Hello,

We are a high-school robotics team and need one robot for this season's FIRST Tech Challenge. It has to collect the game's balls (127 mm, 75 g), carry three at a time and throw them into an open-topped goal whose rim is 1 m above the field.

It should drive at 1.5 m/s or more in any direction without turning first. It should pick up balls on the move, even 40 mm off centre, and score from 1.5 to 3.5 m away. We want to aim at least 80 degrees to either side while the robot keeps its heading, and have all three balls away within 3 seconds.

At the start of a match everything must fit a 457 mm cube. One student carries the robot, so 15 kg at most. It runs indoors on foam tiles for two and a half minutes at a time and needs 5 mm of ground clearance. Other robots will hit it: allow 300 N on a front corner or on the rear. People will also press down by hand, with 100 N, on the middle of whatever takes in the balls.

These parts are given:
- a 12 V, 3 Ah battery, 113.5 x 90.5 x 23 mm, with a 20 A fuse; we change it between matches, without tools
- two controllers, 143 x 103 x 30 mm, M3 holes at 128 x 88 mm, each with four motor outputs and six servo outputs
- a camera, 72 x 48 x 17 mm, M3 holes at 64 x 40 mm, which must look where the robot aims
- our kit parts, which have bores for 7 mm hexagon shaft and four M4 holes on a 16 mm square

One main switch, in easy reach, must cut all power.

We build one robot a year and maintain it ourselves. Cost matters, but this is a middle-priced machine: we will pay for good bought parts where they earn it. How the rest is made, and by whom, is up to you.

Regards,
The team

---

## What the balls and the cube demand

Three balls in a straight line take 3 x 127 = 381 mm. That leaves 76 mm of the 457 mm cube for collecting and throwing, so the balls must queue on a path that curves upward.

For a shot, the ball leaves about 0.35 m up and its centre must pass the rim at about 1.1 m. From 3.5 m at 50 degrees that takes 6.5 m/s. From 1.5 m at the same 50 degrees the ball arrives only 11 degrees below level and skims the rim. At 60 degrees it drops in at 36 degrees. A fixed 60 degrees would also reach from 3.5 m, at 6.7 m/s, but there each degree of error shifts the ball by about 60 mm, against under 10 mm at 50 degrees. So the launch angle should move too.

## Choices that set the layout

| Question | Chosen | Rejected, and why |
|---|---|---|
| Moving any way | Four mecanum wheels, one motor each | Motor-steered wheels need eight motors, which is every output |
| Drive motors | Upright in side bays, with mitre gears | Across the robot, a 117 mm motor at axle height blocks the balls. Lengthwise, the gap between the wheels is also 117 mm, with no room for a gear |
| Aiming | Turret, ball rising on its axis | A feed from the side meets the thrower at one angle only |
| Range | Flywheel with a moving hood | Fixed at 50 degrees, it skims the rim at 1.5 m; fixed at 60, it forgives less at 3.5 m |

This uses all eight motor outputs: four drive, one intake, one turret, two flywheel. Two servos move the hood and the gate.

## Frame and drive

Each bay is 56 mm wide between two 3 mm plates, which hold both ends of every axle. The frame is 344 mm wide and leaves a 220 mm mouth. The floor's top is only 10 mm above ground, so a ball climbs little.

Each 13.7:1 motor turns a countershaft through 20-tooth mitre gears, and a belt turns the wheel. With 24-tooth pulleys on 65 and 90 mm centres the belts are 250 and 300 mm long. There are no tensioners. Dowels locate the motor bridge, because its height sets the gear mesh.

## Taking in and holding three balls

The front roller floats on two arms, pressed down by latex loops. Its rim runs at 2.9 m/s (1150 rpm, 24 mm radius), faster than the robot's 2.4 m/s free speed, so it draws a ball in rather than pushing it away. The next roller, on the arms' pivot, leaves 121 mm above the floor and squeezes the ball by 6 mm.

On the ramp a ball lies 1 mm clear of the feed wheel, and of the driven wheels only soft silicone stars touch it. They slip while it waits. A servo gate holds the top ball. I allow 20 N from three balls with the rollers running. The upper edge of its slot in the tunnel plate backs the gate, whose tail then presses on the servo's horn with 20 x 43 / 21 = 41 N.

## Throwing

The flywheel is 72 mm across. Hood and ball guide lie at radius 36 + 127 - 7 = 156 mm, a 7 mm squeeze. The ball's centre then runs at radius 96 mm, so the flywheel sits 95 mm ahead of the turret's axis and takes the rising ball at any turret angle.

A ball rolling along a fixed hood moves at half the rim speed. 6.5 m/s therefore needs 13 m/s at the rim, or 3450 rpm of the motors' 6000. The ball takes 2.7 J including spin. Two steel discs of 60 x 8 mm store about 10 J at that speed, so one shot without slip costs roughly 14% of the speed. At that point the motors give about 40 W and restore it in under 0.1 s.

The hood swings 20 degrees about the flywheel's shaft, for launches of 40 to 60 degrees.

## Torque on each axis

| Axis | Needs | Has |
|---|---|---|
| Each wheel | 0.36 N m (13.8 kg at 2 m/s²) | 0.55 N m at a third of stall; 1.65 at stall |
| Turret | 1.5 N m (about 0.03 kg m² at 50 rad/s²), and up to 1 N m more against the 6 N reel of its leads: 2.5 in all, so for short moves only | 2.2 N m at a third of stall, 6.7 at stall, through 70:206 teeth |
| Hood | 4.7 N m, briefly (100 N squeeze, friction 0.3, 156 mm) | 9.5 N m at stall, through 48:292 teeth |
| Flywheel | 2.7 J a shot | 2 x 0.144 N m at stall |

The squeeze itself points through the hood's axis and does not turn it. A turntable bearing of 145 mm bore carries the turret and passes the ball with 9 mm all round.

## Materials and processes for a single robot

No piece justifies large tooling, so most are flat plates, bar or prints.

| Pieces | Material | Process and what it asks |
|---|---|---|
| Side, tunnel and shooter plates, deck, arms, rear guard | 6061-T6, 3 mm; the guard 5 mm | Laser; bearing seats finished in a jig |
| Floor, controller plate | 5052-H32, 2 mm | Laser, two bends of 2 mm inside radius |
| Shafts, cross bar | Stainless 303, 7 mm hexagon; the front roller's shaft is heat-treated 42CrMo4 | Sawn, ends turned; the front roller's is milled from 10 mm round bar |
| Stop studs | C45 | Turned |
| Motor bridges, turret motor mount | 6061-T6 flat bar | Milled |
| Ramps, hood, guides, gears, most pulleys, wedges | PETG | Printed; one flat face on the bed |
| Inertia discs | Stainless 303 | Turned, bore broached to run true |
| Roller tyres; star wheels | Silicone | Moulded; laser-cut sheet |
| Flywheel band; turret buffers | NR tube; NBR sheet | Cut; laser |

Motors, wheels, bearings, belts, mitre gears, servos and the turntable are bought.

## Leads to a turning turret

The turret's leads form one 12 mm loom. It hangs in a loop behind the controllers and slides through a guide tube as the turret turns. A spring reel pulls it back. The loom limits the turret to 90 degrees each way, and rubber buffers start at 93. A rear guard covers loop and controllers.

## Building and servicing it

The tunnel is stacked from its left wall, because its three inner belts must be on their shafts before the right wall closes. It stands on the floor; then come inner plates with motors, controllers, deck, wheels, outer plates, turret and shooter. The flywheel is balanced before its belts go on. Looms, rear guard and battery come last.

The battery is held by a strap, lifts over an 11 mm stop and leaves through an arch in the guard.

## Check against the brief

| Target | Verdict |
|---|---|
| 457 mm cube at the start | Met: about 365 wide, 428 long, 420 high, or 435 with the hood right up |
| 15 kg | Not shown yet: design mass 12.3 kg, a sum by groups nearer 13.8, only 8% under; to be summed piece by piece, and weighed |
| 1.5 m/s any way | Met by calculation ahead: 275 rpm leaves 0.6 N m a wheel; sideways to be tested, and diagonally, where two wheels need 275 x 1.41 = about 390 of their 435 rpm, which leaves 0.17 N m each. If that is too little, the drive needs a faster gearbox |
| Ball 40 mm off centre | To be tested on both sides: the ball reaches 40 + 63.5 = 103.5 mm from the middle, and on each side a funnel that starts 107 mm out leads it in. Without one it would meet the tunnel plate's bare edge, 65 mm out |
| Score from 1.5 to 3.5 m | Speed and angle suffice; accuracy to be tested |
| Aim 80 degrees each way | Gears and stops allow 90; the loom's slack at one end is still to be measured |
| Carry three balls, all away in 3 s | To be tested: one waits under the gate, one on the ramp, one under the front roller |
| 5 mm clearance | Met on hard ground: 5.8 under the floor's screw heads. How far the wheels sink into the foam is to be measured; beyond 0.8 mm, these screws need lower heads |
| 300 N, front corner | Met up to 104 mm high, on the corner wedge: all on one 8 mm beam, 300 x 56 / 4 over 35 mm³ = 120 MPa, half the yield of 6061-T6; the bought beam's grade is to be confirmed. Higher up the front roller's ends are hit first: 300 x 37 over 36 mm³ = about 310 MPa in its shaft, or 300 x 54 / 36 = 450 at its very end, and annealed 303 yields near 240. So this shaft is of heat-treated 42CrMo4, which yields at 750 MPa or more but is dearer and harder to turn. It ends at its collars, because a bare end 20 mm longer would take 300 x 74 / 36 = about 620. One arm then takes 300 x 225 / 170 = about 400 N, and the pivot shaft, of annealed 303, 400 x 18 / 36 = 200 MPa. Met there by calculation; to be tested |
| 300 N, rear | Met by calculation, to be tested: a 3 mm guard would take about 165 MPa, but bow some 7 mm and press on the loom, 2 mm away. At 5 mm it takes 165 x (3/5)² = about 59 MPa, where 6061-T6 yields near 240, and bows 7 x (3/5)³ = 1.5 mm, for about 0.24 kg and 2 mm of length more |
| 100 N on the roller | Met at its middle in the shaft, 118 of 750 MPa, and in the stop pins' plain ends, 122 MPa where C45 yields near 340; a hand at one end about doubles the load on that pin. Not shown for the pins' M5 threads: the tightening torque that keeps them from bending must be worked out |
| Match on one battery | Met: 20 A for 150 s is 0.83 of 3 Ah |
| Battery without tools | To be tested: strap and plug need none, but both are reached through the guard's arch, 38 mm high; if a hand can't, the arch must grow |
| Camera follows the aim; controllers and kit parts fit | Met: it rides on the turret; the controllers' plate has their 128 x 88 mm holes; 7 mm hexagon and 16 mm pattern throughout |
| Main switch | Met: top of the right side, and both battery leads pass through it before either controller |
| Cost | Not costed; the parts list must be priced before anything is ordered |

Weak spots still open:
- The hood's arms stand 129 mm apart, so a larger ball binds. Under 121 mm the pivot roller does not grip. I need the balls' largest and smallest size from the team.
- At one end of the turret's travel the loom has almost no slack, by estimate. If it pulls tight, it must be longer, or the turret must stop nearer to 80 degrees.
- Eight motors at 9.2 A stall far exceed the 20 A fuse, so the control must limit them to 20 A together. That limit isn't in the model yet.
- Changing a belt inside the tunnel means taking the tunnel out. The team has yet to say whether it can live with that.

The rear guard and the front roller's shaft are each to be pushed with 300 N before the first match.

design.py (build123d, millimetres) builds the pieces and their assembly, and ends with product, the parts list, where each made piece names the folder of its shop programs. Its other words: bodies: what moves as one, the first standing still; joins: how the copies of a body hold; joints: a tree, each at 0 in the pose drawn; stops: copies that meet at the end of a range; couples: gears, screws, belts and cables; rolls: how it runs on the floor; springs: their two ends; cables: drawn only; order: each copy with the way it comes from, and how far; show: about six seconds of the product at work; along: threaded on before the wire is fixed; yearly: how many are made in a year; spec: the ratings, loads, sizes and flows of such a product; drives: what moves each axis; tools: tool points with their payload. Part 1 of 4:

FILE: design.py
"""FIRST Tech Challenge robot: mecanum drive, floating intake, ball tunnel, turret and flywheel shooter."""

import math
from contextlib import contextmanager

from build123d import *


# x runs across the robot, y to the rear, z up. A pair of numbers is (y, z) on a side plate.
LEFT, RIGHT = -1, 1
SIDES = (LEFT, RIGHT)
BOTTOM = (Align.CENTER, Align.CENTER, Align.MIN)
TOP = (Align.CENTER, Align.CENTER, Align.MAX)


def polar(radius, angle, centre=(0, 0)):
    return centre[0] + radius * math.cos(math.radians(angle)), centre[1] + radius * math.sin(math.radians(angle))


def heading(a, b):
    return math.degrees(math.atan2(b[1] - a[1], b[0] - a[0]))


BALL = 127  # the game's ball
FEED_PLAY, SHOT_SQUEEZE = 1, 7  # a stored ball lies clear of the feed wheel, and the flywheel pinches it

# ---- Kit standards: goBILDA 8 mm REX shaft and 16 mm pattern, HTD 5M belts
HEX = 7
BAR_D = 2 * HEX / math.sqrt(3)  # across corners
HEX_PRINT = 7.3  # printed bores
HEX_KIT = 7.05  # bores of bought parts, and broached ones
SHAFT_CHAMFER = 0.5
PATTERN = [(x, y) for x in (-8, 8) for y in (-8, 8)]
PILOT, PILOT_HOLE = 14, 14.2
M3, M4, M5 = 3, 4, 5
M3_CLEAR, M4_CLEAR = 3.4, 4.5
M3_SINK, M4_SINK = 6.8, 9.1
M4_DEPTH = 9
BLIND = {M4: (3.3, M4_DEPTH, 12), M5: (4.2, 13, 16)}  # tapped holes: core, depth of thread, depth drilled
M3_INSERT, M4_INSERT = (4, 5), (5, 8)  # hole, length
CLINCH_HOLE, CLINCH_HOLE_M3 = 5.4, 4.2
DOWEL, DOWEL_L, DOWEL_PRESS, DOWEL_SLIP = 3, 8, 2.98, 3.1  # ISO 2338, and its reamed holes
DOWEL_CORE, DOWEL_DEPTH = 2.8, (7.5, 8)  # reamed, drilled
BEARING_D, BEARING_SEAT, BEARING_FLANGE, SEAT_CHAMFER = 14, 13.99, 15.6, 0.3
BEARING_PROUD, BEARING_BACK = 1.5, 3.5  # the inner ring's faces, from the flange's seat
BELT_PITCH, BELT_W, BELT_BACK, BELT_LAND = 5, 9, 1.2, 0.6
BELT_TOOTH = [(-1.5, 0), (-1.3, 1.2), (-0.6, 1.9), (0.6, 1.9), (1.3, 1.2), (1.5, 0)]
PULLEY_W, PULLEY_FLANGE, PULLEY_RIM = 11, 0.6, 1.8
BIG, SMALL = 24, 16  # pulley teeth
BIG_NOSE, SMALL_NOSE, NOSE_D = 1, 2, 10.5
GROOVE_D, GROOVE_SUNK = 3.3, 0.55
FLUTED_D, FLUTES, FLUTE_D = 15, 6, 4
HUB_D, HUB_T = 30, 7
COLLAR_D, COLLAR_T = 16, 8
CAP_D, CAP_T, CAP_SOCKET = 18, 8, 6
MOTOR_D, MOTOR_CAN, MOTOR_CAP, MOTOR_SHAFT, MOTOR_SHOULDER = 36, 57, 25, 23.5, 4.5
MOTOR_LEAD, SOCKET_DEPTH = 5, 4  # the power lead and the encoder socket lie to each side of the axis
ONE_STAGE, TWO_STAGE = 28, 35  # gearbox lengths
SERVO_L, SERVO_W, SERVO_AXIS, SERVO_DOWN, SERVO_UP, SERVO_EAR, SERVO_HORN = 40, 20, 10, 20, 9, 2.5, 15.5
SERVO_HOLES = [(x, y) for x in (-34, 14) for y in (-5, 5)]  # standard servo, 48 x 10
HORN_HOLES = [(0, -7), (0, 7)]
TIE_W, TIE_T = 3.6, 1.1

# ---- Frame
PLATE, SHEET, BEND_R = 3, 2, 2
INNER = 110  # inside face of the inner plates
BAY = 56
BAY_IN = INNER + PLATE
BAY_OUT = BAY_IN + BAY
BAY_MID = BAY_IN + BAY / 2
OUTSIDE = BAY_OUT + PLATE
FRONT, REAR, SILL, DECK = -2, 336, 12, 252
SLOPE_FOOT, SLOPE_ANGLE = (FRONT, 143), 45
SLOPE_HEAD = (FRONT + DECK - SLOPE_FOOT[1], DECK)
SLOPE_L = math.dist(SLOPE_FOOT, SLOPE_HEAD)
BEAM, BEAM_HOLE = 8, 4.2
BEAM_HOLES = [BEAM * k for k in range(-3, 4)]
COVER_T = 2
COVER_ROWS = (7, 147)  # along the slope
SLOPE_BEAMS = [polar(COVER_T + BEAM / 2, SLOPE_ANGLE - 90, polar(s, SLOPE_ANGLE, SLOPE_FOOT)) for s in COVER_ROWS]
WEDGE_BEAMS = [(4, 17), (4, 98)]
REAR_BEAMS = [(330, 18), (330, 215), (330, 244)]
WEDGE_FOOT, WEDGE_TOP, WEDGE_TIP, WEDGE_HEEL = 11, 104, 34, 26.5
# x from the middle of the bay, beam, depth of the head's seat, length; the lower ones end in thin nuts, 3 clear of the wheel
WEDGE_SCREWS = {LEFT: [(8, 1, 19.5, 35), (8, 0, 19.5, 30)]}
WEDGE_SCREWS[RIGHT] = [*WEDGE_SCREWS[LEFT], (-8, 0, 9.5, 20)]
WEDGE_SLOT, WEDGE_RAKE = (67, 78), 7  # the sole rises toward the tip
SIGN = (152, 175, 165, 76)  # front, bottom, length, height
SIGN_T, SIGN_GAP = 5.5, 3
SIGN_SCREWS = [(y, z) for y in (181, 288) for z in (182, 244)]
KEEL = 8  # underside of the floor: the pivot roller squeezes a ball on it by 6
FLOOR = KEEL + SHEET
FLOOR_END, FLOOR_FLANGE, FLANGE_FROM, FLOOR_TAIL = 322, 32, 40, (196, 22)
FLOOR_SCREWS = [(y, 25) for y in (55, 153, 220, 310)]
FUNNEL_SCREWS = [(91, 25), (101, 19)]  # x, y
FUNNEL_H, FUNNEL_NOSE = 70, 34  # it reaches above the ball's middle, and covers the tunnel plate's edge
HUB_WINDOW, HUB_WINDOW_PITCH = (66, 50, 8), 62
TRAY_L, TRAY_H, TRAY_WALL = 38, 14, 5
HUB_PLATE_Y, HUB_PLATE_Z, HUB_PLATE_FLANGE = 300, (76, 224), 20
HUB_PLATE_SCREWS = [(287, 104), (287, 160)]
CONTROLLER, CONTROLLER_LEDGE, CONTROLLER_H = (143, 103), 14, 29.5  # REV Control Hub and Expansion Hub
CONTROLLER_HOLES = [(x, y) for x in (-64, 64) for y in (-44, 44)]
CONTROLLER_X, CONTROLLER_Z = 53, 150
BATTERY, BATTERY_Y = (113.5, 90.5, 23), 274  # REV slim pack
STRAP_W, STRAP_T = 20, 1.5
STOP_SIZE = (60, 11, 11)  # the battery is lifted over it
STOP_Y = BATTERY_Y + (BATTERY[1] + STOP_SIZE[1]) / 2 + 0.5
STOP_SCREWS = [(x, STOP_Y) for x in (-20, 20)]
TRAY_SCREWS = [(x, BATTERY_Y - 51) for x in (-40, 40)]
COUPLING, COUPLING_AT = (20, 10.2, 5.2), (80, 333)  # a mated pair of XT30; the robot's half is tied to the floor
COUPLING_TIE_X = COUPLING_AT[0] + COUPLING[0] / 4
BUMPER_GAP, BUMPER_W, BUMPER_TOP, BUMPER_ARCH = 22, 330, 236, (124, 50)  # the rear guard; the battery leaves through its arch
BUMPER_T = 5  # a knock must not bow it on to the loom
BEAM_BACK = REAR_BEAMS[0][0] + BEAM / 2
BUMPER_Y = BEAM_BACK + BUMPER_GAP
BUMPER_POSTS = [(BAY_MID + s * 2 * BEAM, z) for s in SIDES for _, z in REAR_BEAMS[:2]]  # x, z
BUMPER_WINDOW, BUMPER_WINDOW_PITCH, BUMPER_WINDOW_Z = (36, 38, 6), (48, 50), 131
SWITCH_AT, SWITCH_SCREW, SWITCH_DEPTH = (134, 240), 15, 16
SWITCH_WINDOW, SWITCH_TABS, TAB_H = (19, 15), (-7, 7), 5
SUPPLY_SLEEVE, SUPPLY_AT, GRIP_X = 10, (156, 229), 101.5  # the switch's leads pass the inner plate in a sleeve, gripped under the deck rail
POD_X, POD_Y, POD_R = 85.5, 256, 16  # tracking wheels
POD_HOLES = [(-8, -10), (-8, 10)]
POD_WHEEL = 9  # along the pod's axle
TRACKER_AT, TRACKER_HOLES = (86, 186), [(0, -16), (0, 16)]
COVER_TIE = ((-11, 80), (19, 80))  # across the cover, up its slope
COVER_HOLES = ((7.5, 112), (17.5, 112), (-4.5, 46), (10.5, 41), (1.5, 22))
COVER_BOLTS = ((-8, COVER_ROWS[1]), (16, COVER_ROWS[0]))

# ---- Drive
WHEEL_R, WHEEL_W, WHEEL_X = 52, 36, 137.5
ROLLERS, ROLLER_R, ROLLER_L = 11, 7.5, 36
AXLES = {"front": (55, WHEEL_R), "rear": (276, WHEEL_R)}
COUNTERSHAFTS = {"front": (120, WHEEL_R), "rear": (186, WHEEL_R)}
DRIVE_PULLEY_X = WHEEL_X + WHEEL_W / 2
MITRE_TEETH, MITRE_FACE, MITRE_BACK, MITRE_HUB, MITRE_SCREW = 20, 4, 17, 14, 14.2  # module 1
DRIVE_MOTOR_X = DRIVE_PULLEY_X - MITRE_BACK
BRIDGE_Z, BRIDGE_T, BRIDGE_L = 74, 8, 96
BRIDGE_Y = (COUNTERSHAFTS["front"][0] + COUNTERSHAFTS["rear"][0]) / 2
BRIDGE_SCREWS = [(y, BRIDGE_Z + BRIDGE_T / 2) for y, _ in COUNTERSHAFTS.values()]
COUNTERSHAFT_L = 69
BRIDGE_MOTORS = [(DRIVE_MOTOR_X - BAY_MID, y - BRIDGE_Y) for y, _ in COUNTERSHAFTS.values()]
BRIDGE_WINDOW = (36, 26, 6)
BRIDGE_DOWELS = [(BRIDGE_Y + s * 21, BRIDGE_Z + BRIDGE_T / 2) for s in SIDES]  # they set the mesh of the mitre gears
MITRE_SPACER = BRIDGE_Z + BRIDGE_T - MOTOR_SHOULDER - WHEEL_R - MITRE_BACK

# ---- Tunnel and intake
TUNNEL = 65  # inside face of the tunnel plates
TUNNEL_OUT = TUNNEL + PLATE
TUNNEL_FRONT, TUNNEL_MOUTH, TUNNEL_REAR, TUNNEL_TOP, TUNNEL_HEAD = 26, 38, 296, 231, 239.5
TUNNEL_TABS, TAB_L = (80, 205), 20
STANDOFFS = [(92, 205), (95, 135), (153, 135), (287, 63)]
PIVOT = (47.5, 155)
ARM_REACH, ARM_DROOP, ARM_LIFT = 77.5, 7.5, 30
FRONT_ROLLER = polar(ARM_REACH, 180 + ARM_DROOP, PIVOT)
INTAKE_MOTOR = polar(52.5, 97, PIVOT)
FEED = polar(90, 15, PIVOT)
LIFT = polar(44.55, 90, FEED)
ROLLER_D, ROLLER_W, ROLLER_HUB_D, ROLLER_HUB_W, LIFT_D = 48, 16, 26, 18, 32
STAR_T, STAR_HUB, STAR_D, STAR_ARM, STAR_ARMS = 8, 22, 78, 5, 6  # the soft arms carry a ball with about 2 N, and slip on one that waits
TYRE_EDGE, TYRE_BORE, KEYS, KEY, KEY_W = 1.5, 25.6, 6, 4, 10  # the tyre is stretched over its hub
ARM_X, GUARD_T = 84, 6
ARM_OUT = ARM_X + PLATE
CROSS_BAR_Y = 2.5
CROSS_BAR = (CROSS_BAR_Y, SLOPE_FOOT[1] + CROSS_BAR_Y - FRONT + M5 / math.sqrt(2))  # its studs rest on the slope
STUD_THREAD, STUD_RUN_OUT, STUD_NECK, STUD_FLATS, STUD_HEAD, STUD_CHAMFER = 12, 2, 8, 10, 5, 0.5  # its neck clamps the arm; its plain end is the stop
STUD_L = BAY_IN - ARM_OUT
TIE_BAR, GUARD_SCREW = (-58, 144), (28, 153)
ARM_BOSS, ARM_NOSE, GUARD_NOSE, GUARD_BORE = 31, 23, 13, 17
ARM_OUTLINE = [polar(11, -90, FRONT_ROLLER), (5, 141), (36, 144), PIVOT, polar(15, 115, PIVOT), (27, 161), (2, 159), polar(11, 100, FRONT_ROLLER)]
GUARD_OUTLINE = [polar(GUARD_NOSE / 2, -100, TIE_BAR), (-48, 135), (-24, 132), (8, 139), (34, 143), (52, 142), (61, 150), (61, 162), (50, 169), (30, 160),
                 (8, 157), (6, 161), (-3, 160), (-13, 156), (-32, 157), polar(GUARD_NOSE / 2, 105, TIE_BAR)]
POST, POST_L, POST_D, POST_HEAD = (32, 135), 19, 8, 11
POST_NECK, POST_CHAMFER = 14, 0.4
LUG_W, LUG_L = 8, 31  # upper stop
LOOP_X, LOOP_D = 77.5, 5
FRONT_SHAFT_L, FRONT_SHAFT_FROM = 279, -139.5  # it ends at its collars
PIVOT_SHAFT_L, INNER_SHAFT_L = 175, 140
HOLDER_X, HOLDER_W, HOLDER_Y, HOLDER_Z = 32, 40, (-4, 22), (145, 157)
SENSOR_Y, SENSOR_SCREW = 14, 14
TURRET_Y = 207
RAMP_R = ROLLER_D / 2 + BALL + FEED_PLAY
RAMP_T, RAMP_LIP, RAMP_JOINT = 4, 1, -45
RAMP_TOE_R, RAMP_CREST_R = PIVOT[1] - FLOOR, 10  # the toe curves about the pivot roller, which grips the ball until the star wheels have it
RAMP_END = (TURRET_Y + BALL / 2, 238)  # the ball leaves on the turret's axis
RAMP_BEND, RAMP_KNEE = 100, 10  # above the feed shaft, two arcs lead the ball in to the feed and lift wheels
RAMP_SWING = math.degrees(math.acos(1 - (FEED[0] + RAMP_R - RAMP_END[0]) / (RAMP_BEND + RAMP_KNEE)))
RAMP_TONGUE_W, RAMP_TONGUE_TOP = 40, 260  # it backs the ball inside the turret's bearing
RAMP_BOSS = 11
LOWER_RAMP_SCREWS = [(150, 20), polar(RAMP_R + 7, -52, FEED)]
UPPER_RAMP_SCREWS = [polar(RAMP_R + 7, -35, FEED), (280, 232)]
GATE_AT, GATE_Z, GATE_L, GATE_T = (-86, 216), 226, 68, 7  # x, y; it opens forward, away from the ball
GATE_SLOT, GATE_PLAY = (149, 226), 0.4  # the slot's upper edge backs the gate
GATE_SCREWS = [(170, 184), (246, 184)]
TUNNEL_OUTLINE = [(TUNNEL_MOUTH, FLOOR), (TUNNEL_REAR, FLOOR), (TUNNEL_REAR, TUNNEL_HEAD), (129, TUNNEL_HEAD), (120, TUNNEL_TOP), (TUNNEL_FRONT, TUNNEL_TOP),
                  (TUNNEL_FRONT, 122), (TUNNEL_MOUTH, 100)]
TUNNEL_CORNER = 24

# ---- Turret
DECK_L, DECK_BORE = 206, 176
DECK_UNDER = DECK - PLATE
RAIL_W, RAIL_Y, RAIL_L = 9.5, 208, 192
RAIL_X = INNER - RAIL_W / 2
DECK_SCREWS, RAIL_SCREWS, STRIP_SCREW = (128, 160, 262, 294), (144, 208, 280), 118
STRIP_FRONT, DECK_HOLES = 88, (136, 144, 152, 302)
TABLE_BORE, TABLE_SPLIT, TABLE_D, TABLE_T = 145, 173.5, 200, 8  # turntable bearing
STOP_R, STOP_ANGLE = 93.5, 45  # the turret's stop stands on the first screw of the outer ring
TABLE_OUTER_HOLES = [polar(STOP_R, STOP_ANGLE + 90 * k) for k in range(4)]
TABLE_INNER_HOLES = [polar(79.5, a) for a in (45, 135, 225, 315)]
RING_TEETH, PINION_TEETH, BACKLASH = 206, 70, 0.2  # module 1
RING_Z, RING_T, RING_BORE, PINION_T = 255, 7, 146, 6
RING_TOP = RING_Z + RING_T
PINION_BORE, STOP_GROOVE, STOP_SLEEVE = 11, (9, 5.5), (8, 4)  # width, depth; diameter, height
TURRET_RANGE, TURRET_STOP = 90, 93  # as far as the loom reaches
BUFFER_W, BUFFER_T, BUFFER_ARC = 7, 5, 18  # 90 Shore A: it stops the turret from full speed within 7 degrees
BUFFER_FROM = TURRET_STOP + math.degrees(STOP_SLEEVE[0] / 2 / STOP_R)
HOME_AT, HOME_EAR, MAGNET = polar(112, STOP_ANGLE), 13, (6, 3)  # with the turret straight ahead, a magnet in the ring's ear stands over a switch
HOME_SWITCH, HOME_SCREWS = (30, 10, 5), (-10, 10)
PINION_ANGLE = 166
PINION_AT = polar((RING_TEETH + PINION_TEETH) / 2, PINION_ANGLE, (0, TURRET_Y))  # x, y
MOUNT_Z, MOUNT_H, MOUNT_W, MOUNT_POCKET = 229, 16, 48, 38
MOUNT_MOTOR = (PINION_AT[0] + BAY_MID, 0)
MOUNT_BORE = (5, 5)  # diameter, depth
MOUNT_BORES = [(s * 19, MOUNT_Z + 11) for s in SIDES]  # x from the middle of the bay, z
MOUNT_SCREWS = [(PINION_AT[1] + s * 19.5, MOUNT_Z + 4) for s in SIDES]

# ---- Shooter
SHOOTER = 68.5
SHOOTER_OUT = SHOOTER + PLATE
RING_LUG_T, RING_LUG_L, RING_LUG_H = 6, 84, 14
LUG_SCREWS = [(TURRET_Y + s * 32, 270) for s in SIDES]
FLYWHEEL = (112, 299.5)
BAND_D, BAND_W, BAND_WALL, DRUM_D, DRUM_W, DRUM_END = 72, 32, 4, 66, 25, 3
DRUM_SEAM = 4  # from its outer end
DISC_D, DISC_T, DISC_CHAMFER = 60, 8, 0.5  # inertia discs, turned and broached to run true on the shaft
FLY_SHAFT_L, FLY_BELT_SPAN, SLEEVE_L = 202, 205, 14.5
INNER_BELT = -SHOOTER_OUT - BEARING_PROUD - BIG_NOSE - PULLEY_W / 2
OUTER_BELT = INNER_BELT - PULLEY_W - HUB_T - BIG_NOSE
MOTOR_TIP = -SHOOTER - MOTOR_SHAFT
LOW_HEAD, LOW_HEAD_KEY, LOW_HEAD_L = (8, 1.5), 2, 10  # the upper motor's screws, which its pulley runs over
EXTENSION_L, EXTENSION_BORE = MOTOR_TIP - OUTER_BELT + PULLEY_W / 2 + BIG_NOSE, 4.2  # it carries the lower motor's shaft on through the pulley
MOTOR_SLEEVE_L = -OUTER_BELT - PULLEY_W / 2 - HUB_T - SHOOTER - MOTOR_SHOULDER
FLY_MOTORS = {"lower": polar(FLY_BELT_SPAN, -2.5, FLYWHEEL), "upper": polar(FLY_BELT_SPAN, 9, FLYWHEEL)}
HOOD_X = SHOOTER - PLATE - 1
HOOD_R = BAND_D / 2 + BALL - SHOT_SQUEEZE  # hood and ball guide lie on one circle
HOOD_T, HOOD_RAIL_R, HOOD_RAIL_W, HOOD_BACK, HOOD_ARM_R = 5, 144, 16, 165, 178
HOOD_HEEL, HOOD_SKIRT, HOOD_LIP = 6, 3, 35  # degrees about the flywheel
HOOD_LEAD_IN = (40, 2.5, 3)  # width, depth, degrees
HOOD_RIB_R = 172
HOOD_RANGE = [-5, 15]
HOOD_SCREWS = [polar(154, a) for a in (11, 30)]
HOOD_MODULE, ARC_TEETH, HOOD_PINION_TEETH, HOOD_PINION_T, HOOD_MESH = 1.25, 292, 48, 9, 24.5
HOOD_PINION = polar(HOOD_MODULE * (ARC_TEETH + HOOD_PINION_TEETH) / 2, HOOD_MESH, FLYWHEEL)
SERVO_STANDOFF, PINION_BOSS = 22, 13
HOOD_SERVO_X = SERVO_STANDOFF - SHOOTER
HOOD_SERVO_SCREWS = [(HOOD_PINION[0] + y, HOOD_PINION[1] + x) for x, y in SERVO_HOLES]
GUIDE_W, GUIDE_TIP, GUIDE_END = 12, 8, 22  # its finger runs up to this angle, in a slot of the hood
GUIDE_FOOT, GUIDE_BACK = (RAMP_END[0] + 3, RING_TOP + 1), (291, 292)
GUIDE_SCREWS = [(284, 269), (284, 285)]
CAMERA, CAMERA_Z = (72, 48, 17), 292  # Limelight 3A
CAMERA_HOLES = [(x, y) for x in (-32, 32) for y in (-20, 20)]
NOSE_Y, NOSE_Z, CAMERA_WALL, CAMERA_WALL_T, CAMERA_BOSS = 61, (266, 304), 71, 3.5, 15
NOSE_SCREWS = [(66.5, 272), (66.5, 298)]
SHOOTER_OUTLINE = [(NOSE_Y, NOSE_Z[0]), (136, NOSE_Z[0]), (144, RING_TOP), (270, RING_TOP), (274, RING_TOP + 1), (292, RING_TOP + 1), (298, NOSE_Z[0]), (328, NOSE_Z[0]),
                   (342, 280), (344, 390), (322, 408), (298, 408), (286, 396), (264, 394), (266, 374), (232, 363), (202, 364), (77, NOSE_Z[1]), (NOSE_Y, NOSE_Z[1])]
SHOOTER_TIE, TIED_ANGLE = (338, 362), -20  # the loom is tied to it on that side
ANCHOR, ANCHOR_D, ANCHOR_L, ANCHOR_CHAMFER, ANCHOR_HOLES = (284, 374), 12, 11, 0.5, (0, 13, 26)
ANCHOR_ARM = math.dist(ANCHOR, SHOOTER_TIE)

# ---- The turret's loom slides in a guide, and hangs in a loop behind the rear guard
TURRET_D, TURRET_R = 12, 38
LOOM_X, LOOP_W, LOOP_Y, LOOP_Z = -145, 80, BUMPER_Y - 8, 28
LOOP_BOTTOM = (LOOM_X + LOOP_W / 2, LOOP_Y, LOOP_Z)
MAST_FOOT, MAST_L, MAST_LEAN = (LOOM_X, LOOP_Y, 237), 80, 18  # its mouth holds the loom above the flywheel's belts
MAST_D, MAST_BORE, MAST_FLARE, MAST_SLIT, MAST_BLOCK = 18, 13.5, 3, 4, (44, 12, 14)
MAST_SCREWS = [-BAY_MID + s * 2 * BEAM for s in SIDES]  # x, on the top rear beam
CLIP_AT, CLIP_TAB = (LOOM_X + LOOP_W, BUMPER_TOP - 6), 13  # x, z
REEL_AT, REEL_D, REEL_T, REEL_SCREWS = (-86, 328), 36, 14, (-10, 10)  # it lies on the floor, below the loop
REEL_HOLES = [(REEL_AT[0], REEL_AT[1] + y) for y in REEL_SCREWS]

# ---- The drive motors' looms arch over the inner plates
BAY_D, BAY_R, BAY_Y, BAY_Z, BAY_LANE = 9, 28, 318, 263, BAY_OUT - 8
BAY_RISE, BAY_FALL = 94, 152  # x of the arch's two legs
BAY_CLIP_H, BAY_CLIP_Z = 15, 242  # a clip holds the arch clear of the plate's edge and of the lower flywheel pulley

# ---- Truss of the side plates: nodes, and the cells between them
WEB, POCKET_R = 6, 3
NODES = dict(A=(4, 17), C=(4, 142), D=(48, 186), E=(108, 246), T=(181, 246), U=MOUNT_SCREWS[0], Z=MOUNT_SCREWS[1], H=(331, 246), I=(331, 135), J=(331, 17),
             K=(120, 17), L=(186, 17), W=AXLES["front"], X=AXLES["rear"], Q=BRIDGE_SCREWS[0], R=BRIDGE_SCREWS[1],
             M=STANDOFFS[1], N=STANDOFFS[2], O=(220, 135), P=STANDOFFS[0], S=SIGN_SCREWS[0], V=SIGN_SCREWS[2], Y=HUB_PLATE_SCREWS[0])
CELLS = "AWC AKW CWM WQM WKQ CMD DMP MQN QRN KLRQ NRO MNP PNS PSE EST SNO SOU SUT OZU OVZ ZVH VIH OYV YIV OXY XIY ORX RLX LJX XJI".split()
SHOOTER_NODES = dict(a=(72, 270), b=(72, 299), F=FLYWHEEL, c=(135, 274), d=(152, 334), e=(178, 276), f=(202, 358), g=(202, 316),
                     h=(239, 276), i=(244, 318), j=(238, 358), k=(282, 280), l=(286, 320), m=(284, 366))
SHOOTER_CELLS = "abF aFc Fdc cde deg dgf egh ghi gif fij hik ikl ilj jlm".split()
HOOD_NODES = dict(a=(25, 0), b=(70, 4), c=(62, 37), d=(132, 15), e=(102, 62), f=(118, 46))
HOOD_CELLS = "abc bcf bdf cef".split()


# ======== Features that several pieces share
def holes(points, d):
    with Locations(*points):
        Circle(d / 2, mode=Mode.SUBTRACT)


def hexagon(flats, mode=Mode.ADD):
    RegularPolygon(flats / 2, 6, major_radius=False, mode=mode)


def pattern_at(centre):
    return [(centre[0] + x, centre[1] + y) for x, y in PATTERN]


def pockets(nodes, cells, bosses, web=WEB, radius=POCKET_R):
    """The windows of a truss; bosses are (places, radius) of metal that stays round the holes."""
    with BuildSketch() as windows:
        for cell in cells:
            rim = Wire.make_polygon([nodes[n] for n in cell]).offset_2d(-web / 2 - radius, kind=Kind.INTERSECTION)
            add(Face(rim.offset_2d(radius)))
        for places, r in bosses:
            if places:
                holes(places, 2 * r)
    return windows.sketch


def tooth(module, teeth, backlash):
    """One involute tooth of 20 degrees, as (radius, degrees from its middle)."""
    pitch = module * teeth / 2
    base = pitch * math.cos(math.radians(20))
    involute = lambda r: math.tan(a := math.acos(min(base / r, 1))) - a
    half = (math.pi * module / 2 - backlash) / (2 * pitch) + involute(pitch)
    steps = (-1.25, 0, 1) if teeth > 60 else (-1.25, -0.6, 0, 0.5, 1)
    flank = [(r, math.degrees(half - involute(r))) for r in (pitch + module * k for k in steps)]
    return [(r, -a) for r, a in flank] + flank[::-1]


def gear_outline(module, teeth, numbers=None):
    return [polar(r, a + 360 * k / teeth) for k in numbers or range(teeth) for r, a in tooth(module, teeth, BACKLASH)]


def meshing_turn(direction, teeth, mate_teeth):
    """The turn of a gear that lies in that direction from its mate."""
    return direction + 180 + 180 / teeth + direction * mate_teeth / teeth


def pitch_radius(teeth):
    return teeth * BELT_PITCH / (2 * math.pi)


def sector(radius, width, half_angle, turn=0):
    """A stretch of a ring about the origin, with radial ends."""
    with BuildSketch() as stretch:
        with BuildLine():
            for s in SIDES:
                CenterArc((0, 0), radius + s * width / 2, turn - half_angle, 2 * half_angle)
                Line(polar(radius - width / 2, turn + s * half_angle), polar(radius + width / 2, turn + s * half_angle))
        make_face()
    return stretch.sketch


def tapped_hole(place, d=M4):
    """A blind tapped hole that goes down from that place."""
    core, thread, drilled = BLIND[d]
    with Locations(place):
        Cylinder(d / 2, thread, align=TOP, mode=Mode.SUBTRACT)
        Cylinder(core / 2, drilled, align=TOP, mode=Mode.SUBTRACT)


def seat_lead_ins():
    chamfer(edges().filter_by(GeomType.CIRCLE).filter_by(lambda e: math.isclose(2 * e.radius, BEARING_SEAT)), SEAT_CHAMFER)


def countersinks(points, z, clear=M4_CLEAR, sink=M4_SINK):
    with Locations(*[(x, y, z) for x, y in points]):
        CounterSinkHole(clear / 2, sink / 2, counter_sink_angle=90)


def insert_holes(points, half_width, insert=M4_INSERT):
    """Holes for heat-set inserts in both side faces."""
    for side in SIDES:
        with Locations(*[(x, y, side * half_width) for x, y in points]):
            Cylinder(insert[0] / 2, 2 * (insert[1] + 1.5), mode=Mode.SUBTRACT)


# ======== Frame. Plates lie with the robot's y along x and its z along y.
def side_plate(screws, clinched=(), dowels=(), switch=False):
    screws = [*screws, *SLOPE_BEAMS, *WEDGE_BEAMS, *REAR_BEAMS, *AXLES.values(), *BRIDGE_SCREWS, *MOUNT_SCREWS]
    windows = pockets(NODES, CELLS, [(screws, 6.5), (clinched, 7.5), (dowels, 5), (COUNTERSHAFTS.values(), 12)])
    with BuildPart() as plate:
        with BuildSketch():
            Polygon((FRONT, SILL), (REAR, SILL), (REAR, DECK), SLOPE_HEAD, SLOPE_FOOT, align=None)
            fillet(vertices(), 3)
            add(windows, mode=Mode.SUBTRACT)
            if switch:
                with Locations(SWITCH_AT):
                    RectangleRounded(*SWITCH_WINDOW, 1, mode=Mode.SUBTRACT)
            holes(screws, M4_CLEAR)
            holes(COUNTERSHAFTS.values(), BEARING_SEAT)
            if clinched:
                holes(clinched, CLINCH_HOLE)
            if dowels:
                holes(dowels, DOWEL_SLIP)
        extrude(amount=PLATE)
        seat_lead_ins()
    return plate.part


def make_outer_plate():
    return side_plate([(SWITCH_AT[0] + s * SWITCH_SCREW, SWITCH_AT[1]) for s in SIDES], SIGN_SCREWS, switch=True)


def make_inner_plate():
    return side_plate([*STANDOFFS, *FLOOR_SCREWS, *HUB_PLATE_SCREWS, *[(y, DECK_UNDER - BEAM / 2) for y in RAIL_SCREWS]], dowels=BRIDGE_DOWELS)


def channel(depth, length):
    """A sheet bent to a U between the inner plates: its underside on z = 0, running from y = 0."""
    with BuildPart() as sheet:
        with BuildSketch(Plane.XZ):
            with Locations((0, depth)):
                RectangleRounded(2 * INNER, 2 * depth, BEND_R + SHEET)
                RectangleRounded(2 * (INNER - SHEET), 2 * (depth - SHEET), BEND_R, mode=Mode.SUBTRACT)
                Rectangle(4 * INNER, depth, align=(Align.CENTER, Align.MIN), mode=Mode.SUBTRACT)
        extrude(amount=-length)
    return sheet.part


def pod_points(side, points):
    """Places on a tracking pod, on the floor: the right one rolls forward, the left one sideways."""
    return [(POD_X + x, POD_Y + y) if side == RIGHT else (-POD_X - y, POD_Y + x) for x, y in points]


def floor_cutouts():
    with BuildSketch() as cut:
        with Locations(*[(s * x, y) for s in SIDES for x, y in FUNNEL_SCREWS], *TRAY_SCREWS, *STOP_SCREWS, *[p for s in SIDES for p in pod_points(s, POD_HOLES)],
                       *[(TRACKER_AT[0] + x, TRACKER_AT[1] + y) for x, y in TRACKER_HOLES],
                       *[(COUPLING_TIE_X, COUPLING_AT[1] + s * (COUPLING[1] + TIE_T) / 2) for s in SIDES]):
            Circle(M4_CLEAR / 2)
        with Locations(*REEL_HOLES):
            Circle(M3_CLEAR / 2)
        with Locations(*[(s * (TUNNEL + PLATE / 2), y) for s in SIDES for y in TUNNEL_TABS]):  # for the tunnel's tabs
            Rectangle(PLATE + 0.3, TAB_L + 0.3)
        with Locations(*[(s * (BATTERY[0] / 2 + 1.5), BATTERY_Y) for s in SIDES]):  # for the battery strap
            RectangleRounded(4, STRAP_W + 2, 1)
        for side in SIDES:
            with Locations(*pod_points(side, [(POD_WHEEL, 0)])):
                RectangleRounded(12, 33, 1, rotation=0 if side == RIGHT else 90)
    return cut.sketch


def floor_lip():
    """The flat parts beyond the flanges: in the mouth, and behind the battery."""
    with BuildSketch() as lip:
        with Locations((0, FLANGE_FROM / 2)):
            Rectangle(2 * INNER - 5, FLANGE_FROM)
        with Locations(*[(s * INNER, FLANGE_FROM) for s in SIDES]):  # bend reliefs
            Rectangle(12, 6, mode=Mode.SUBTRACT)
        with Locations((0, FLOOR_END)):
            Rectangle(*FLOOR_TAIL, align=(Align.CENTER, Align.MIN))
    return lip.sketch


def make_floor():
    lip, flanges, cut = floor_lip(), channel(FLOOR_FLANGE - KEEL, FLOOR_END - FLANGE_FROM), floor_cutouts()
    with BuildPart() as floor:
        extrude(lip, SHEET)
        with Locations((0, FLANGE_FROM)):
            add(flanges)
        extrude(cut, SHEET, mode=Mode.SUBTRACT)
        with BuildSketch(Plane.YZ):
            with Locations(*[(y, z - KEEL) for y, z in FLOOR_SCREWS]):
                Circle(CLINCH_HOLE / 2)
        extrude(amount=INNER, both=True, mode=Mode.SUBTRACT)
    return floor.part


def hub_plate_holes():
    return [(s * CONTROLLER_X + y, CONTROLLER_Z - HUB_PLATE_Z[0] + x) for s in SIDES for x, y in CONTROLLER_HOLES]


def hub_plate_windows():
    with BuildSketch() as cut:
        with Locations((0, CONTROLLER_Z - HUB_PLATE_Z[0])):
            with GridLocations(2 * CONTROLLER_X, HUB_WINDOW_PITCH, 2, 2):
                RectangleRounded(*HUB_WINDOW)
    return cut.sketch


def make_hub_plate():
    sheet, windows = channel(HUB_PLATE_FLANGE, HUB_PLATE_Z[1] - HUB_PLATE_Z[0]), hub_plate_windows()
    with BuildPart() as plate:
        add(sheet)
        extrude(windows, SHEET, mode=Mode.SUBTRACT)
        with Locations(*hub_plate_holes()):
            Hole(CLINCH_HOLE_M3 / 2)
        with BuildSketch(Plane.YZ):
            with Locations(*[(z - HUB_PLATE_Z[0], HUB_PLATE_Y - y) for y, z in HUB_PLATE_SCREWS]):
                Circle(CLINCH_HOLE / 2)
        extrude(amount=INNER, both=True, mode=Mode.SUBTRACT)
    return plate.part


def make_rear_guard():
    with BuildPart() as guard:
        with BuildSketch():
            with Locations((0, SILL)):
                Rectangle(BUMPER_W, BUMPER_TOP - SILL, align=(Align.CENTER, Align.MIN))
            Rectangle(*BUMPER_ARCH, align=(Align.CENTER, Align.MIN), mode=Mode.SUBTRACT)
            fillet(vertices(), 4)
            with Locations((0, BUMPER_WINDOW_Z)):
                with GridLocations(*BUMPER_WINDOW_PITCH, 6, 3):
                    RectangleRounded(*BUMPER_WINDOW, mode=Mode.SUBTRACT)
            holes([*[(s * x, z) for s in SIDES for x, z in BUMPER_POSTS], (CLIP_AT[0] + CLIP_TAB, CLIP_AT[1])], M4_CLEAR)
        extrude(amount=BUMPER_T)
    return guard.part


def make_loom_guide():
    """A tube with flared mouths; the leads are laid in through its slit, and then sleeved."""
    bore, wall = MAST_BORE / 2, (MAST_D - MAST_BORE) / 2
    axis = Plane(MAST_FOOT, x_dir=(0, 1, 0)).rotated((0, MAST_LEAN, 0))
    throat = MAST_L - 2 * MAST_FLARE
    with BuildPart() as guide:
        with BuildSketch(Plane(axis.origin, axis.x_dir, -axis.y_dir)):
            Polygon((0, -MAST_D / 2), (bore + wall + MAST_FLARE, -MAST_D / 2), (bore + wall + MAST_FLARE, 2), (bore + wall, 2 + 2 * MAST_FLARE), (bore + wall, throat - MAST_FLARE),
                    (bore + wall + MAST_FLARE - 0.5, MAST_L - 1), (bore + wall + MAST_FLARE - 0.5, MAST_L), (0, MAST_L), align=None)
        revolve(axis=Axis(axis.origin, axis.z_dir))
        with Locations((-BAY_MID, BEAM_BACK, MAST_FOOT[2])):
            Box(*MAST_BLOCK, align=(Align.CENTER, Align.MIN, Align.MIN))
        with BuildSketch(Plane(axis.origin, axis.x_dir, -axis.y_dir)):
            with BuildLine():
                Polyline((bore + MAST_FLARE, MAST_L), (0, MAST_L), (0, -MAST_D / 2), (bore + MAST_FLARE, -MAST_D / 2), (bore, 2 * MAST_FLARE), (bore, throat))
                TangentArc((bore, throat), (bore + MAST_FLARE, MAST_L), tangent=(0, 1))
            make_face()
        revolve(axis=Axis(axis.origin, axis.z_dir), mode=Mode.SUBTRACT)
        with Locations(axis.location):
            Box(MAST_D, MAST_SLIT, 3 * MAST_L, align=(Align.MIN, Align.CENTER, Align.CENTER), mode=Mode.SUBTRACT)
        split(bisect_by=Plane.XY.offset(MAST_FOOT[2]))
        with Locations(*[Location((x, BEAM_BACK, REAR_BEAMS[-1][1]), (90, 0, 0)) for x in MAST_SCREWS]):
            Hole(M4_INSERT[0] / 2, M4_INSERT[1] + 1.5)
    return guide.part


def wedge(side):
    """A corner wedge that steers balls into the mouth; x from the middle of its bay, outward."""
    with BuildPart() as block:
        with BuildSketch(Plane.XY.offset(WEDGE_FOOT)):
            Polygon((-BAY / 2 + 0.3, 0), (-BAY / 2 + 0.3, -3), (BAY / 2 - 0.3, -WEDGE_TIP), (BAY / 2 - 0.3, 0), align=None)
            fillet(vertices().sort_by(Axis.Y)[0], 4)
        extrude(amount=WEDGE_TOP - WEDGE_FOOT)
        with BuildSketch(Plane.YZ):
            Polygon((-WEDGE_HEEL, WEDGE_FOOT), (-WEDGE_TIP, WEDGE_FOOT + WEDGE_RAKE), (-WEDGE_TIP, WEDGE_FOOT), align=None)
        extrude(amount=BAY, both=True, mode=Mode.SUBTRACT)
        if side == RIGHT:
            with Locations((0, -6, sum(WEDGE_SLOT) / 2)):
                Box(BAY, WEDGE_TIP, WEDGE_SLOT[1] - WEDGE_SLOT[0], align=(Align.CENTER, Align.MAX, Align.CENTER), mode=Mode.SUBTRACT)
        with Locations(*[Location((x, -seat, WEDGE_BEAMS[beam][1]), (90, 0, 0)) for x, beam, seat, _ in WEDGE_SCREWS[side]]):
            CounterSinkHole(M4_CLEAR / 2, M4_SINK / 2, counter_sink_angle=90)
    return block.part


def make_right_wedge():
    return wedge(RIGHT)


def make_left_wedge():
    outward = wedge(LEFT)
    with BuildPart() as block:
        mirror(outward, Plane.YZ)
    return block.part


def make_switch_cover():
    with BuildPart() as cover:
        with BuildSketch():
            with Locations((0, SLOPE_L / 2)):
                RectangleRounded(BAY - 0.6, SLOPE_L - 4, 1.5)
            holes([(x, s) for x in BEAM_HOLES for s in COVER_ROWS], BEAM_HOLE)
            holes(COVER_TIE + COVER_HOLES, M4_CLEAR)
        extrude(amount=COVER_T)
    return cover.part


def make_sign_plate():
    front, bottom, length, height = SIGN
    screws = [(y - front - length / 2, z - bottom - height / 2) for y, z in SIGN_SCREWS]
    with BuildPart() as sign:
        with BuildSketch():
            RectangleRounded(length, height, 2)
        extrude(amount=-SIGN_T)
        with Locations(*[(x, y, -SIGN_T) for x, y in screws]):
            Cylinder(5, SIGN_GAP, align=TOP)
        countersinks(screws, 0)
    return sign.part


def make_funnel():
    with BuildPart() as funnel:
        with BuildSketch():
            Polygon((TUNNEL, FUNNEL_NOSE), (INNER - 3, 2), (INNER - 3, TUNNEL_MOUTH - 0.4), (TUNNEL, TUNNEL_MOUTH - 0.4), align=None)
            fillet(vertices(), 1)
        extrude(amount=FUNNEL_H)
        with Locations(*FUNNEL_SCREWS):
            Hole(M4_INSERT[0] / 2, M4_INSERT[1] + 1.5)
    return funnel.part


def make_left_funnel():
    right = make_funnel()
    with BuildPart() as funnel:
        mirror(right, Plane.YZ)
    return funnel.part


def make_battery_tray():
    width, length, _ = BATTERY
    with BuildPart() as tray:
        with BuildSketch():
            with Locations((0, BATTERY_Y - length / 2 + 8)):
                RectangleRounded(width + 2 * TRAY_WALL, TRAY_L, 3)
            with Locations((0, BATTERY_Y)):
                Rectangle(width + 0.6, length + 0.6, mode=Mode.SUBTRACT)
        extrude(amount=TRAY_H)
        with Locations(*TRAY_SCREWS):
            Hole(M4_INSERT[0] / 2, M4_INSERT[1] + 1.5)
    return tray.part


def make_battery_stop():
    with BuildPart() as stop:
        with BuildSketch():
            with Locations((0, STOP_Y)):
                RectangleRounded(*STOP_SIZE[:2], 2)
        extrude(amount=STOP_SIZE[2])
        with Locations(*STOP_SCREWS):
            Hole(M4_INSERT[0] / 2, M4_INSERT[1] + 1.5)
    return stop.part


# ======== Drive
def make_motor_bridge():
    with BuildPart() as bridge:
        with BuildSketch():
            Rectangle(BAY, BRIDGE_L)
            RectangleRounded(*BRIDGE_WINDOW, mode=Mode.SUBTRACT)
            holes(BRIDGE_MOTORS, PILOT_HOLE)
            holes([p for m in BRIDGE_MOTORS for p in pattern_at(m)], M4_CLEAR)
        extrude(amount=BRIDGE_T)
        for side in SIDES:
            for _, y in BRIDGE_MOTORS:
                tapped_hole(Location((side * BAY / 2, y, BRIDGE_T / 2), (0, side * 90, 0)))
        with Locations(*[Location((-BAY / 2, y - BRIDGE_Y, BRIDGE_T / 2), (0, -90, 0)) for y, _ in BRIDGE_DOWELS]):
            for d, depth in zip((DOWEL_PRESS, DOWEL_CORE), DOWEL_DEPTH):
                Cylinder(d / 2, depth, align=TOP, mode=Mode.SUBTRACT)
    return bridge.part


def shaft(length, tapped_ends, thread=M4, lead_in=SHAFT_CHAMFER):
    """A length of hexagon from z = 0, with turned lead-ins; tapped_ends: 1 is the top, -1 the bottom."""
    corner, end = HEX / math.sqrt(3), HEX / 2 - lead_in
    with BuildPart() as bar:
        with BuildSketch():
            hexagon(HEX)
        extrude(amount=length)
        with BuildSketch(Plane.XZ):
            Polygon((0, 0), (end, 0), (corner + 1, corner + 1 - end), (corner + 1, length - corner - 1 + end), (end, length), (0, length), align=None)
        revolve(axis=Axis.Z, mode=Mode.INTERSECT)
        for way in tapped_ends:
            tapped_hole(Pos(0, 0, length) if way > 0 else Rot(180, 0, 0), thread)
    return bar.part


def make_axle():
    return shaft(BAY, (1, -1))


def make_countershaft():
    return shaft(COUNTERSHAFT_L, (1,))


def pulley(teeth, nose):
    """An HTD 5M pulley without its bore; the nose bears on a bearing's inner ring."""
    r = pitch_radius(teeth)
    with BuildPart() as wheel:
        with BuildSketch():
            Circle(r - BELT_LAND)
            with PolarLocations(r - BELT_LAND - GROOVE_SUNK, teeth):
                Circle(GROOVE_D / 2, mode=Mode.SUBTRACT)
        extrude(amount=PULLEY_W)
        with Locations((0, 0, 0), (0, 0, PULLEY_W - PULLEY_FLANGE)):
            Cylinder(r + PULLEY_RIM, PULLEY_FLANGE, align=BOTTOM)
        if nose:
            Cylinder(NOSE_D / 2, PULLEY_W + nose, align=BOTTOM)
    return wheel.part


def hex_bore(length, flats=HEX_PRINT):
    with BuildSketch() as bore:
        hexagon(flats)
    extrude(bore.sketch, length, both=True, mode=Mode.SUBTRACT)


def make_pulley_24():
    blank = pulley(BIG, BIG_NOSE)
    with BuildPart() as wheel:
        add(blank)
        hex_bore(2 * PULLEY_W)
        countersinks(PATTERN, PULLEY_W)
    return wheel.part


def make_wheel_pulley():
    blank = pulley(BIG, 0)
    with BuildPart() as wheel:
        add(blank)
        Hole(6)
        with BuildSketch(Plane.XZ):  # centres on the wheel bearing's flange
            Polygon((0, 0), (BEARING_FLANGE / 2 + 0.2, 0), (BEARING_FLANGE / 2 + 0.2, 1.2), (6, 3.2), (0, 3.2), align=None)
        revolve(axis=Axis.Z, mode=Mode.SUBTRACT)
        countersinks(PATTERN, PULLEY_W)
    return wheel.part


def make_pulley_16():
    blank = pulley(SMALL, SMALL_NOSE)
    with BuildPart() as wheel:
        add(blank)
        hex_bore(2 * PULLEY_W)
    return wheel.part


def spacer(length, fluted=False):
    with BuildPart() as sleeve:
        with BuildSketch():
            Circle(FLUTED_D / 2 if fluted else NOSE_D / 2)
            if fluted:
                with PolarLocations(FLUTED_D / 2 + 0.1, FLUTES, start_angle=180 / FLUTES):
                    Circle(FLUTE_D / 2, mode=Mode.SUBTRACT)
        extrude(amount=length)
        hex_bore(length)
    return sleeve.part


def make_spacer_4():
    return spacer(4.5)


def make_spacer_8():
    return spacer(MITRE_SPACER)


def make_spacer_10():
    return spacer(10)


def make_spacer_12():
    return spacer(12)


def make_spacer_32():
    return spacer(32)


def make_fluted_spacer_17():
    return spacer(17, fluted=True)


def make_fluted_spacer_26():
    return spacer(26, fluted=True)


def make_shaft_cap():
    with BuildPart() as cap:
        with BuildSketch(Plane.XZ):
            Polygon((0, 0), (NOSE_D / 2, 0), (CAP_D / 2, 1), (CAP_D / 2, CAP_T - 0.5), (CAP_D / 2 - 0.5, CAP_T), (0, CAP_T), align=None)
        revolve(axis=Axis.Z)
        hex_bore(CAP_SOCKET)
        Hole(M4_CLEAR / 2)
    return cap.part


# ======== Tunnel and intake
def make_tunnel_plate():
    with BuildPart() as plate:
        with BuildSketch():
            Polygon(*TUNNEL_OUTLINE, align=None)
            fillet(vertices().filter_by(lambda v: v.Y > 200 and v.X > 100), 4)
            fillet(vertices().group_by(Axis.X)[0].sort_by(Axis.Y)[-1], TUNNEL_CORNER)
            with Locations(*[(y, FLOOR) for y in TUNNEL_TABS]):
                Rectangle(TAB_L, 2 * SHEET)
            with Locations((sum(GATE_SLOT) / 2, GATE_Z + GATE_T / 2)):
                RectangleRounded(GATE_SLOT[1] - GATE_SLOT[0], GATE_T + 2 * GATE_PLAY, 1, mode=Mode.SUBTRACT)
            holes([PIVOT, FEED, LIFT], BEARING_SEAT)
            holes([INTAKE_MOTOR], PILOT_HOLE)
            holes([*pattern_at(INTAKE_MOTOR), *STANDOFFS, POST, *LOWER_RAMP_SCREWS, *UPPER_RAMP_SCREWS, *GATE_SCREWS], M4_CLEAR)
        extrude(amount=PLATE)
        seat_lead_ins()
    return plate.part


def tangent_angle(point, centre, radius):
    """Where a line from the point meets the circle, going on anticlockwise."""
    return heading(centre, point) + math.degrees(math.acos(radius / math.dist(point, centre)))

def make_lower_ramp():
    span, feet, ends = math.dist(PIVOT, FEED), [], []
    with BuildPart() as ramp:
        with BuildSketch():
            with BuildLine():
                for t, lip in ((0, RAMP_LIP), (RAMP_T, 0)):  # face and back: two arcs that meet in a crest
                    toe, r = RAMP_TOE_R + t, RAMP_R + t
                    crest = polar(r, heading(FEED, PIVOT) + math.degrees(math.acos((r ** 2 + span ** 2 - toe ** 2) / (2 * r * span))), FEED)
                    feet.append((PIVOT[0] + math.sqrt(toe ** 2 - (RAMP_TOE_R - lip) ** 2), FLOOR + lip))
                    ends.append(polar(r, RAMP_JOINT - 0.1, FEED))
                    RadiusArc(feet[-1], crest, -toe)
                    RadiusArc(crest, ends[-1], -r)
                Polyline(feet[0], (feet[0][0], FLOOR), feet[1])
                Line(*ends)
            make_face()
            fillet(vertices().sort_by_distance(crest)[:2], RAMP_CREST_R)
            fillet(vertices().sort_by(Axis.X)[-2:], 1.5)
            with Locations(*LOWER_RAMP_SCREWS):
                Circle(RAMP_BOSS / 2)
        extrude(amount=TUNNEL, both=True)
        insert_holes(LOWER_RAMP_SCREWS, TUNNEL)
    return ramp.part


def make_upper_ramp():
    bend = (FEED[0] + RAMP_R - RAMP_BEND, FEED[1])
    knee = polar(RAMP_BEND + RAMP_KNEE, RAMP_SWING, bend)
    with BuildPart() as ramp:
        with BuildSketch():
            with BuildLine():
                for t in (0, RAMP_T):  # face and back
                    CenterArc(FEED, RAMP_R + t, RAMP_JOINT, -RAMP_JOINT)
                    CenterArc(bend, RAMP_BEND + t, 0, RAMP_SWING)
                    CenterArc(knee, RAMP_KNEE - t, 180, RAMP_SWING)
                    Line(polar(RAMP_KNEE - t, 180, knee), (RAMP_END[0] + t, RAMP_END[1]))
                Line(RAMP_END, (RAMP_END[0] + RAMP_T, RAMP_END[1]))
                Line(polar(RAMP_R, RAMP_JOINT, FEED), polar(RAMP_R + RAMP_T, RAMP_JOINT, FEED))
            make_face()
            fillet(vertices().sort_by(Axis.Y)[:2], 1.5)
            with Locations(*UPPER_RAMP_SCREWS):
                Circle(RAMP_BOSS / 2)
        extrude(amount=TUNNEL, both=True)
        with Locations(RAMP_END):
            Box(RAMP_T, RAMP_TONGUE_TOP - RAMP_END[1], RAMP_TONGUE_W, align=(Align.MIN, Align.MIN, Align.CENTER))
        insert_holes(UPPER_RAMP_SCREWS, TUNNEL)
    return ramp.part


def make_intake_arm():
    lug = heading(PIVOT, POST) + ARM_LIFT + math.degrees(math.asin((LUG_W + POST_HEAD) / 2 / math.dist(PIVOT, POST)))
    with BuildPart() as arm:
        with BuildSketch():
            Polygon(*ARM_OUTLINE, align=None)
            with Locations(FRONT_ROLLER):
                Circle(ARM_NOSE / 2)
            with Locations(PIVOT):
                Circle(ARM_BOSS / 2)
            with Locations(polar(LUG_L / 2, lug, PIVOT)):  # meets the spring post at full lift
                RectangleRounded(LUG_L, LUG_W, 2, rotation=lug)
            holes([PIVOT, FRONT_ROLLER], BEARING_SEAT)
            holes([CROSS_BAR], M5 + 0.2)
            holes([GUARD_SCREW], CLINCH_HOLE)
        extrude(amount=PLATE)
        seat_lead_ins()
    return arm.part


def make_arm_guard():
    with BuildPart() as guard:
        with BuildSketch():
            Polygon(*GUARD_OUTLINE, align=None)
            fillet(vertices().filter_by(lambda v: v.X > TIE_BAR[0]), 1.2)
            with Locations(TIE_BAR):
                Circle(GUARD_NOSE / 2)
            holes([PIVOT, FRONT_ROLLER], GUARD_BORE)
            holes([TIE_BAR, GUARD_SCREW], M4_CLEAR)
            holes([CROSS_BAR], STUD_NECK + 0.3)
        extrude(amount=GUARD_T)
    return guard.part


def make_cross_bar():
    return shaft(2 * ARM_X, (1, -1), M5, lead_in=0)


def make_stop_stud():
    """Its shoulder lies on z = 0, on the arm; the M5 thread points down."""
    r, c = M5 / 2, STUD_CHAMFER
    with BuildPart() as stud:
        with BuildSketch(Plane.XZ):
            Polygon((0, -STUD_THREAD), (r - c, -STUD_THREAD), (r, c - STUD_THREAD), (r, 0), (STUD_NECK / 2, 0), (STUD_NECK / 2, GUARD_T),
                    (r, GUARD_T), (r, STUD_L - c), (r - c, STUD_L), (0, STUD_L), align=None)
        revolve(axis=Axis.Z)
        with BuildSketch(Plane.XY.offset(GUARD_T)):
            hexagon(STUD_FLATS)
        extrude(amount=STUD_HEAD)
    return stud.part


def make_tie_bar():
    return shaft(2 * ARM_OUT, (1, -1))


def make_front_shaft():
    return shaft(FRONT_SHAFT_L, ())


def make_pivot_shaft():
    return shaft(PIVOT_SHAFT_L, (1, -1))


def make_inner_shaft():
    return shaft(INNER_SHAFT_L, ())


def hub_keys():
    """Six grooves in the hub, which the silicone fills."""
    with BuildSketch(Plane.XY.offset(-KEY_W / 2)) as keys:
        with PolarLocations(ROLLER_HUB_D / 2, KEYS):
            Rectangle(KEY, KEY)
    return keys.sketch


def make_roller_hub():
    keys = hub_keys()
    with BuildPart() as hub:
        Cylinder(ROLLER_HUB_D / 2, ROLLER_HUB_W)
        chamfer(edges().filter_by(GeomType.CIRCLE), 0.5)
        extrude(keys, KEY_W, mode=Mode.SUBTRACT)
        hex_bore(ROLLER_HUB_W)
    return hub.part


def make_roller_tyre():
    keys = hub_keys()
    with BuildPart() as tyre:
        Cylinder(ROLLER_D / 2, ROLLER_W)
        fillet(edges().filter_by(GeomType.CIRCLE), TYRE_EDGE)
        Hole(TYRE_BORE / 2)
        extrude(keys, KEY_W)
    return tyre.part


def make_star_wheel():
    with BuildPart() as star:
        with BuildSketch():
            Circle(STAR_HUB / 2)
            with PolarLocations(STAR_D / 4, STAR_ARMS):
                SlotOverall(STAR_D / 2, STAR_ARM)
            hexagon(HEX_KIT, Mode.SUBTRACT)
        extrude(amount=STAR_T)
    return star.part


def make_spring_post():
    with BuildPart() as post:
        with BuildSketch(Plane.XZ):
            Polygon((0, 0), (POST_D / 2, 0), (POST_D / 2, POST_NECK), (POST_HEAD / 2, POST_NECK + (POST_HEAD - POST_D) / 2), (POST_HEAD / 2, POST_L), (0, POST_L), align=None)
        revolve(axis=Axis.Z)
        chamfer(faces().sort_by(Axis.Z)[-1].edges(), POST_CHAMFER)
        Hole(M4_CLEAR / 2)
    return post.part


def make_sensor_holder():
    with BuildPart() as holder:
        with BuildSketch():
            with Locations((sum(HOLDER_Y) / 2, sum(HOLDER_Z) / 2)):
                Rectangle(HOLDER_Y[1] - HOLDER_Y[0], HOLDER_Z[1] - HOLDER_Z[0])
            fillet(vertices().group_by(Axis.Y)[-1], 2.5)
            with Locations(Location(CROSS_BAR, 30)):
                hexagon(HEX_PRINT, Mode.SUBTRACT)
        extrude(amount=HOLDER_W / 2, both=True)
        with Locations(Location((HOLDER_Y[1], CROSS_BAR[1], 0), (0, 90, 0))):  # set screw on the bar's flat
            Cylinder(M3_INSERT[0] / 2, M3_INSERT[1] + 1, align=TOP, mode=Mode.SUBTRACT)
            Cylinder(M3_CLEAR / 2, HOLDER_Y[1] - CROSS_BAR[0], align=TOP, mode=Mode.SUBTRACT)
        with Locations(*[Location((SENSOR_Y, HOLDER_Z[0], s * SENSOR_SCREW), (90, 0, 0)) for s in SIDES]):
            Cylinder(M3_INSERT[0] / 2, M3_INSERT[1] + 2.5, align=TOP, mode=Mode.SUBTRACT)
    return holder.part


GATE_EARS = GATE_Z - SERVO_HORN
GATE_WALL, GATE_SHELF, GATE_FOOT = 5, 8, (92, 33)


def make_gate_bracket():
    """In the servo's own frame: its ears lie on z = 0, the tunnel plate is toward -y."""
    wall = GATE_AT[0] + TUNNEL_OUT
    with BuildPart() as bracket:
        with Locations((SERVO_AXIS - SERVO_L / 2, wall, 0)):
            Box(66, 32, GATE_SHELF, align=(Align.CENTER, Align.MIN, Align.MAX))
        with Locations((sum(y for y, _ in GATE_SCREWS) / 2 - GATE_AT[1], wall, 0)):
            Box(GATE_FOOT[0], GATE_WALL, GATE_FOOT[1], align=(Align.CENTER, Align.MIN, Align.MAX))
        with Locations((SERVO_AXIS - SERVO_L / 2, 0, 0)):
            Box(SERVO_L + 0.6, SERVO_W + 0.6, 2 * GATE_SHELF, mode=Mode.SUBTRACT)
        with Locations(*SERVO_HOLES):
            Hole(1.4, GATE_SHELF)
        with Locations(*[Location((y - GATE_AT[1], wall, z - GATE_EARS), (90, 0, 0)) for y, z in GATE_SCREWS]):
            Hole(M4_CLEAR / 2, GATE_WALL)
    return bracket.part


def make_gate():
    with BuildPart() as gate:
        with BuildSketch():
            Circle(11)
            Polygon((0, -9), (GATE_L - 4, -4), (GATE_L - 4, 4), (0, 9), align=None)
            with Locations((GATE_L - 4, 0)):
                Circle(4)
            holes(HORN_HOLES, M3_CLEAR)
        extrude(amount=GATE_T)
    return gate.part


# ======== Turret
def make_deck():
    with BuildPart() as deck:
        with BuildSketch():
            RectangleRounded(2 * INNER - 0.6, DECK_L, 2)
            holes([(0, 0)], DECK_BORE)
            holes([*TABLE_OUTER_HOLES, *[(s * RAIL_X, y - TURRET_Y) for s in SIDES for y in DECK_SCREWS]], M4_CLEAR)
            holes([(s * x, 6 - DECK_L / 2) for s in SIDES for x in range(58, 100, 8)], M3_CLEAR)
            holes([(s * RAIL_X, y - TURRET_Y) for s in SIDES for y in DECK_HOLES], M3_CLEAR)
            holes([polar(d, STOP_ANGLE + 90, HOME_AT) for d in HOME_SCREWS], M3_CLEAR)
        extrude(amount=PLATE)
    return deck.part


def make_deck_rail():
    with BuildPart() as rail:
        Box(RAIL_W, RAIL_L, BEAM)
        with Locations(*[(0, y - RAIL_Y) for y in (STRIP_SCREW, *DECK_SCREWS)]):
            Hole(M4 / 2)
        with Locations(*[Location((0, y - RAIL_Y, 0), (0, 90, 0)) for y in RAIL_SCREWS]):
            Hole(M4 / 2)
    return rail.part


def make_cross_strip():
    half = [(INNER - 3, STRIP_FRONT), (INNER - 3, STRIP_SCREW - 6), (INNER, STRIP_SCREW - 6), (INNER, STRIP_SCREW + 5), (INNER - 18, STRIP_SCREW + 5), (INNER - 32, 107)]
    with BuildPart() as strip:
        with BuildSketch():
            Polygon(*half, *[(-x, y) for x, y in half[::-1]], align=None)
            fillet(vertices(), 1.2)
            holes([(s * RAIL_X, STRIP_SCREW) for s in SIDES], BEAM_HOLE)
            holes([(x, STRIP_FRONT + 11) for x in range(-100, 101, BEAM)], BEAM_HOLE)
        extrude(amount=PLATE)
    return strip.part
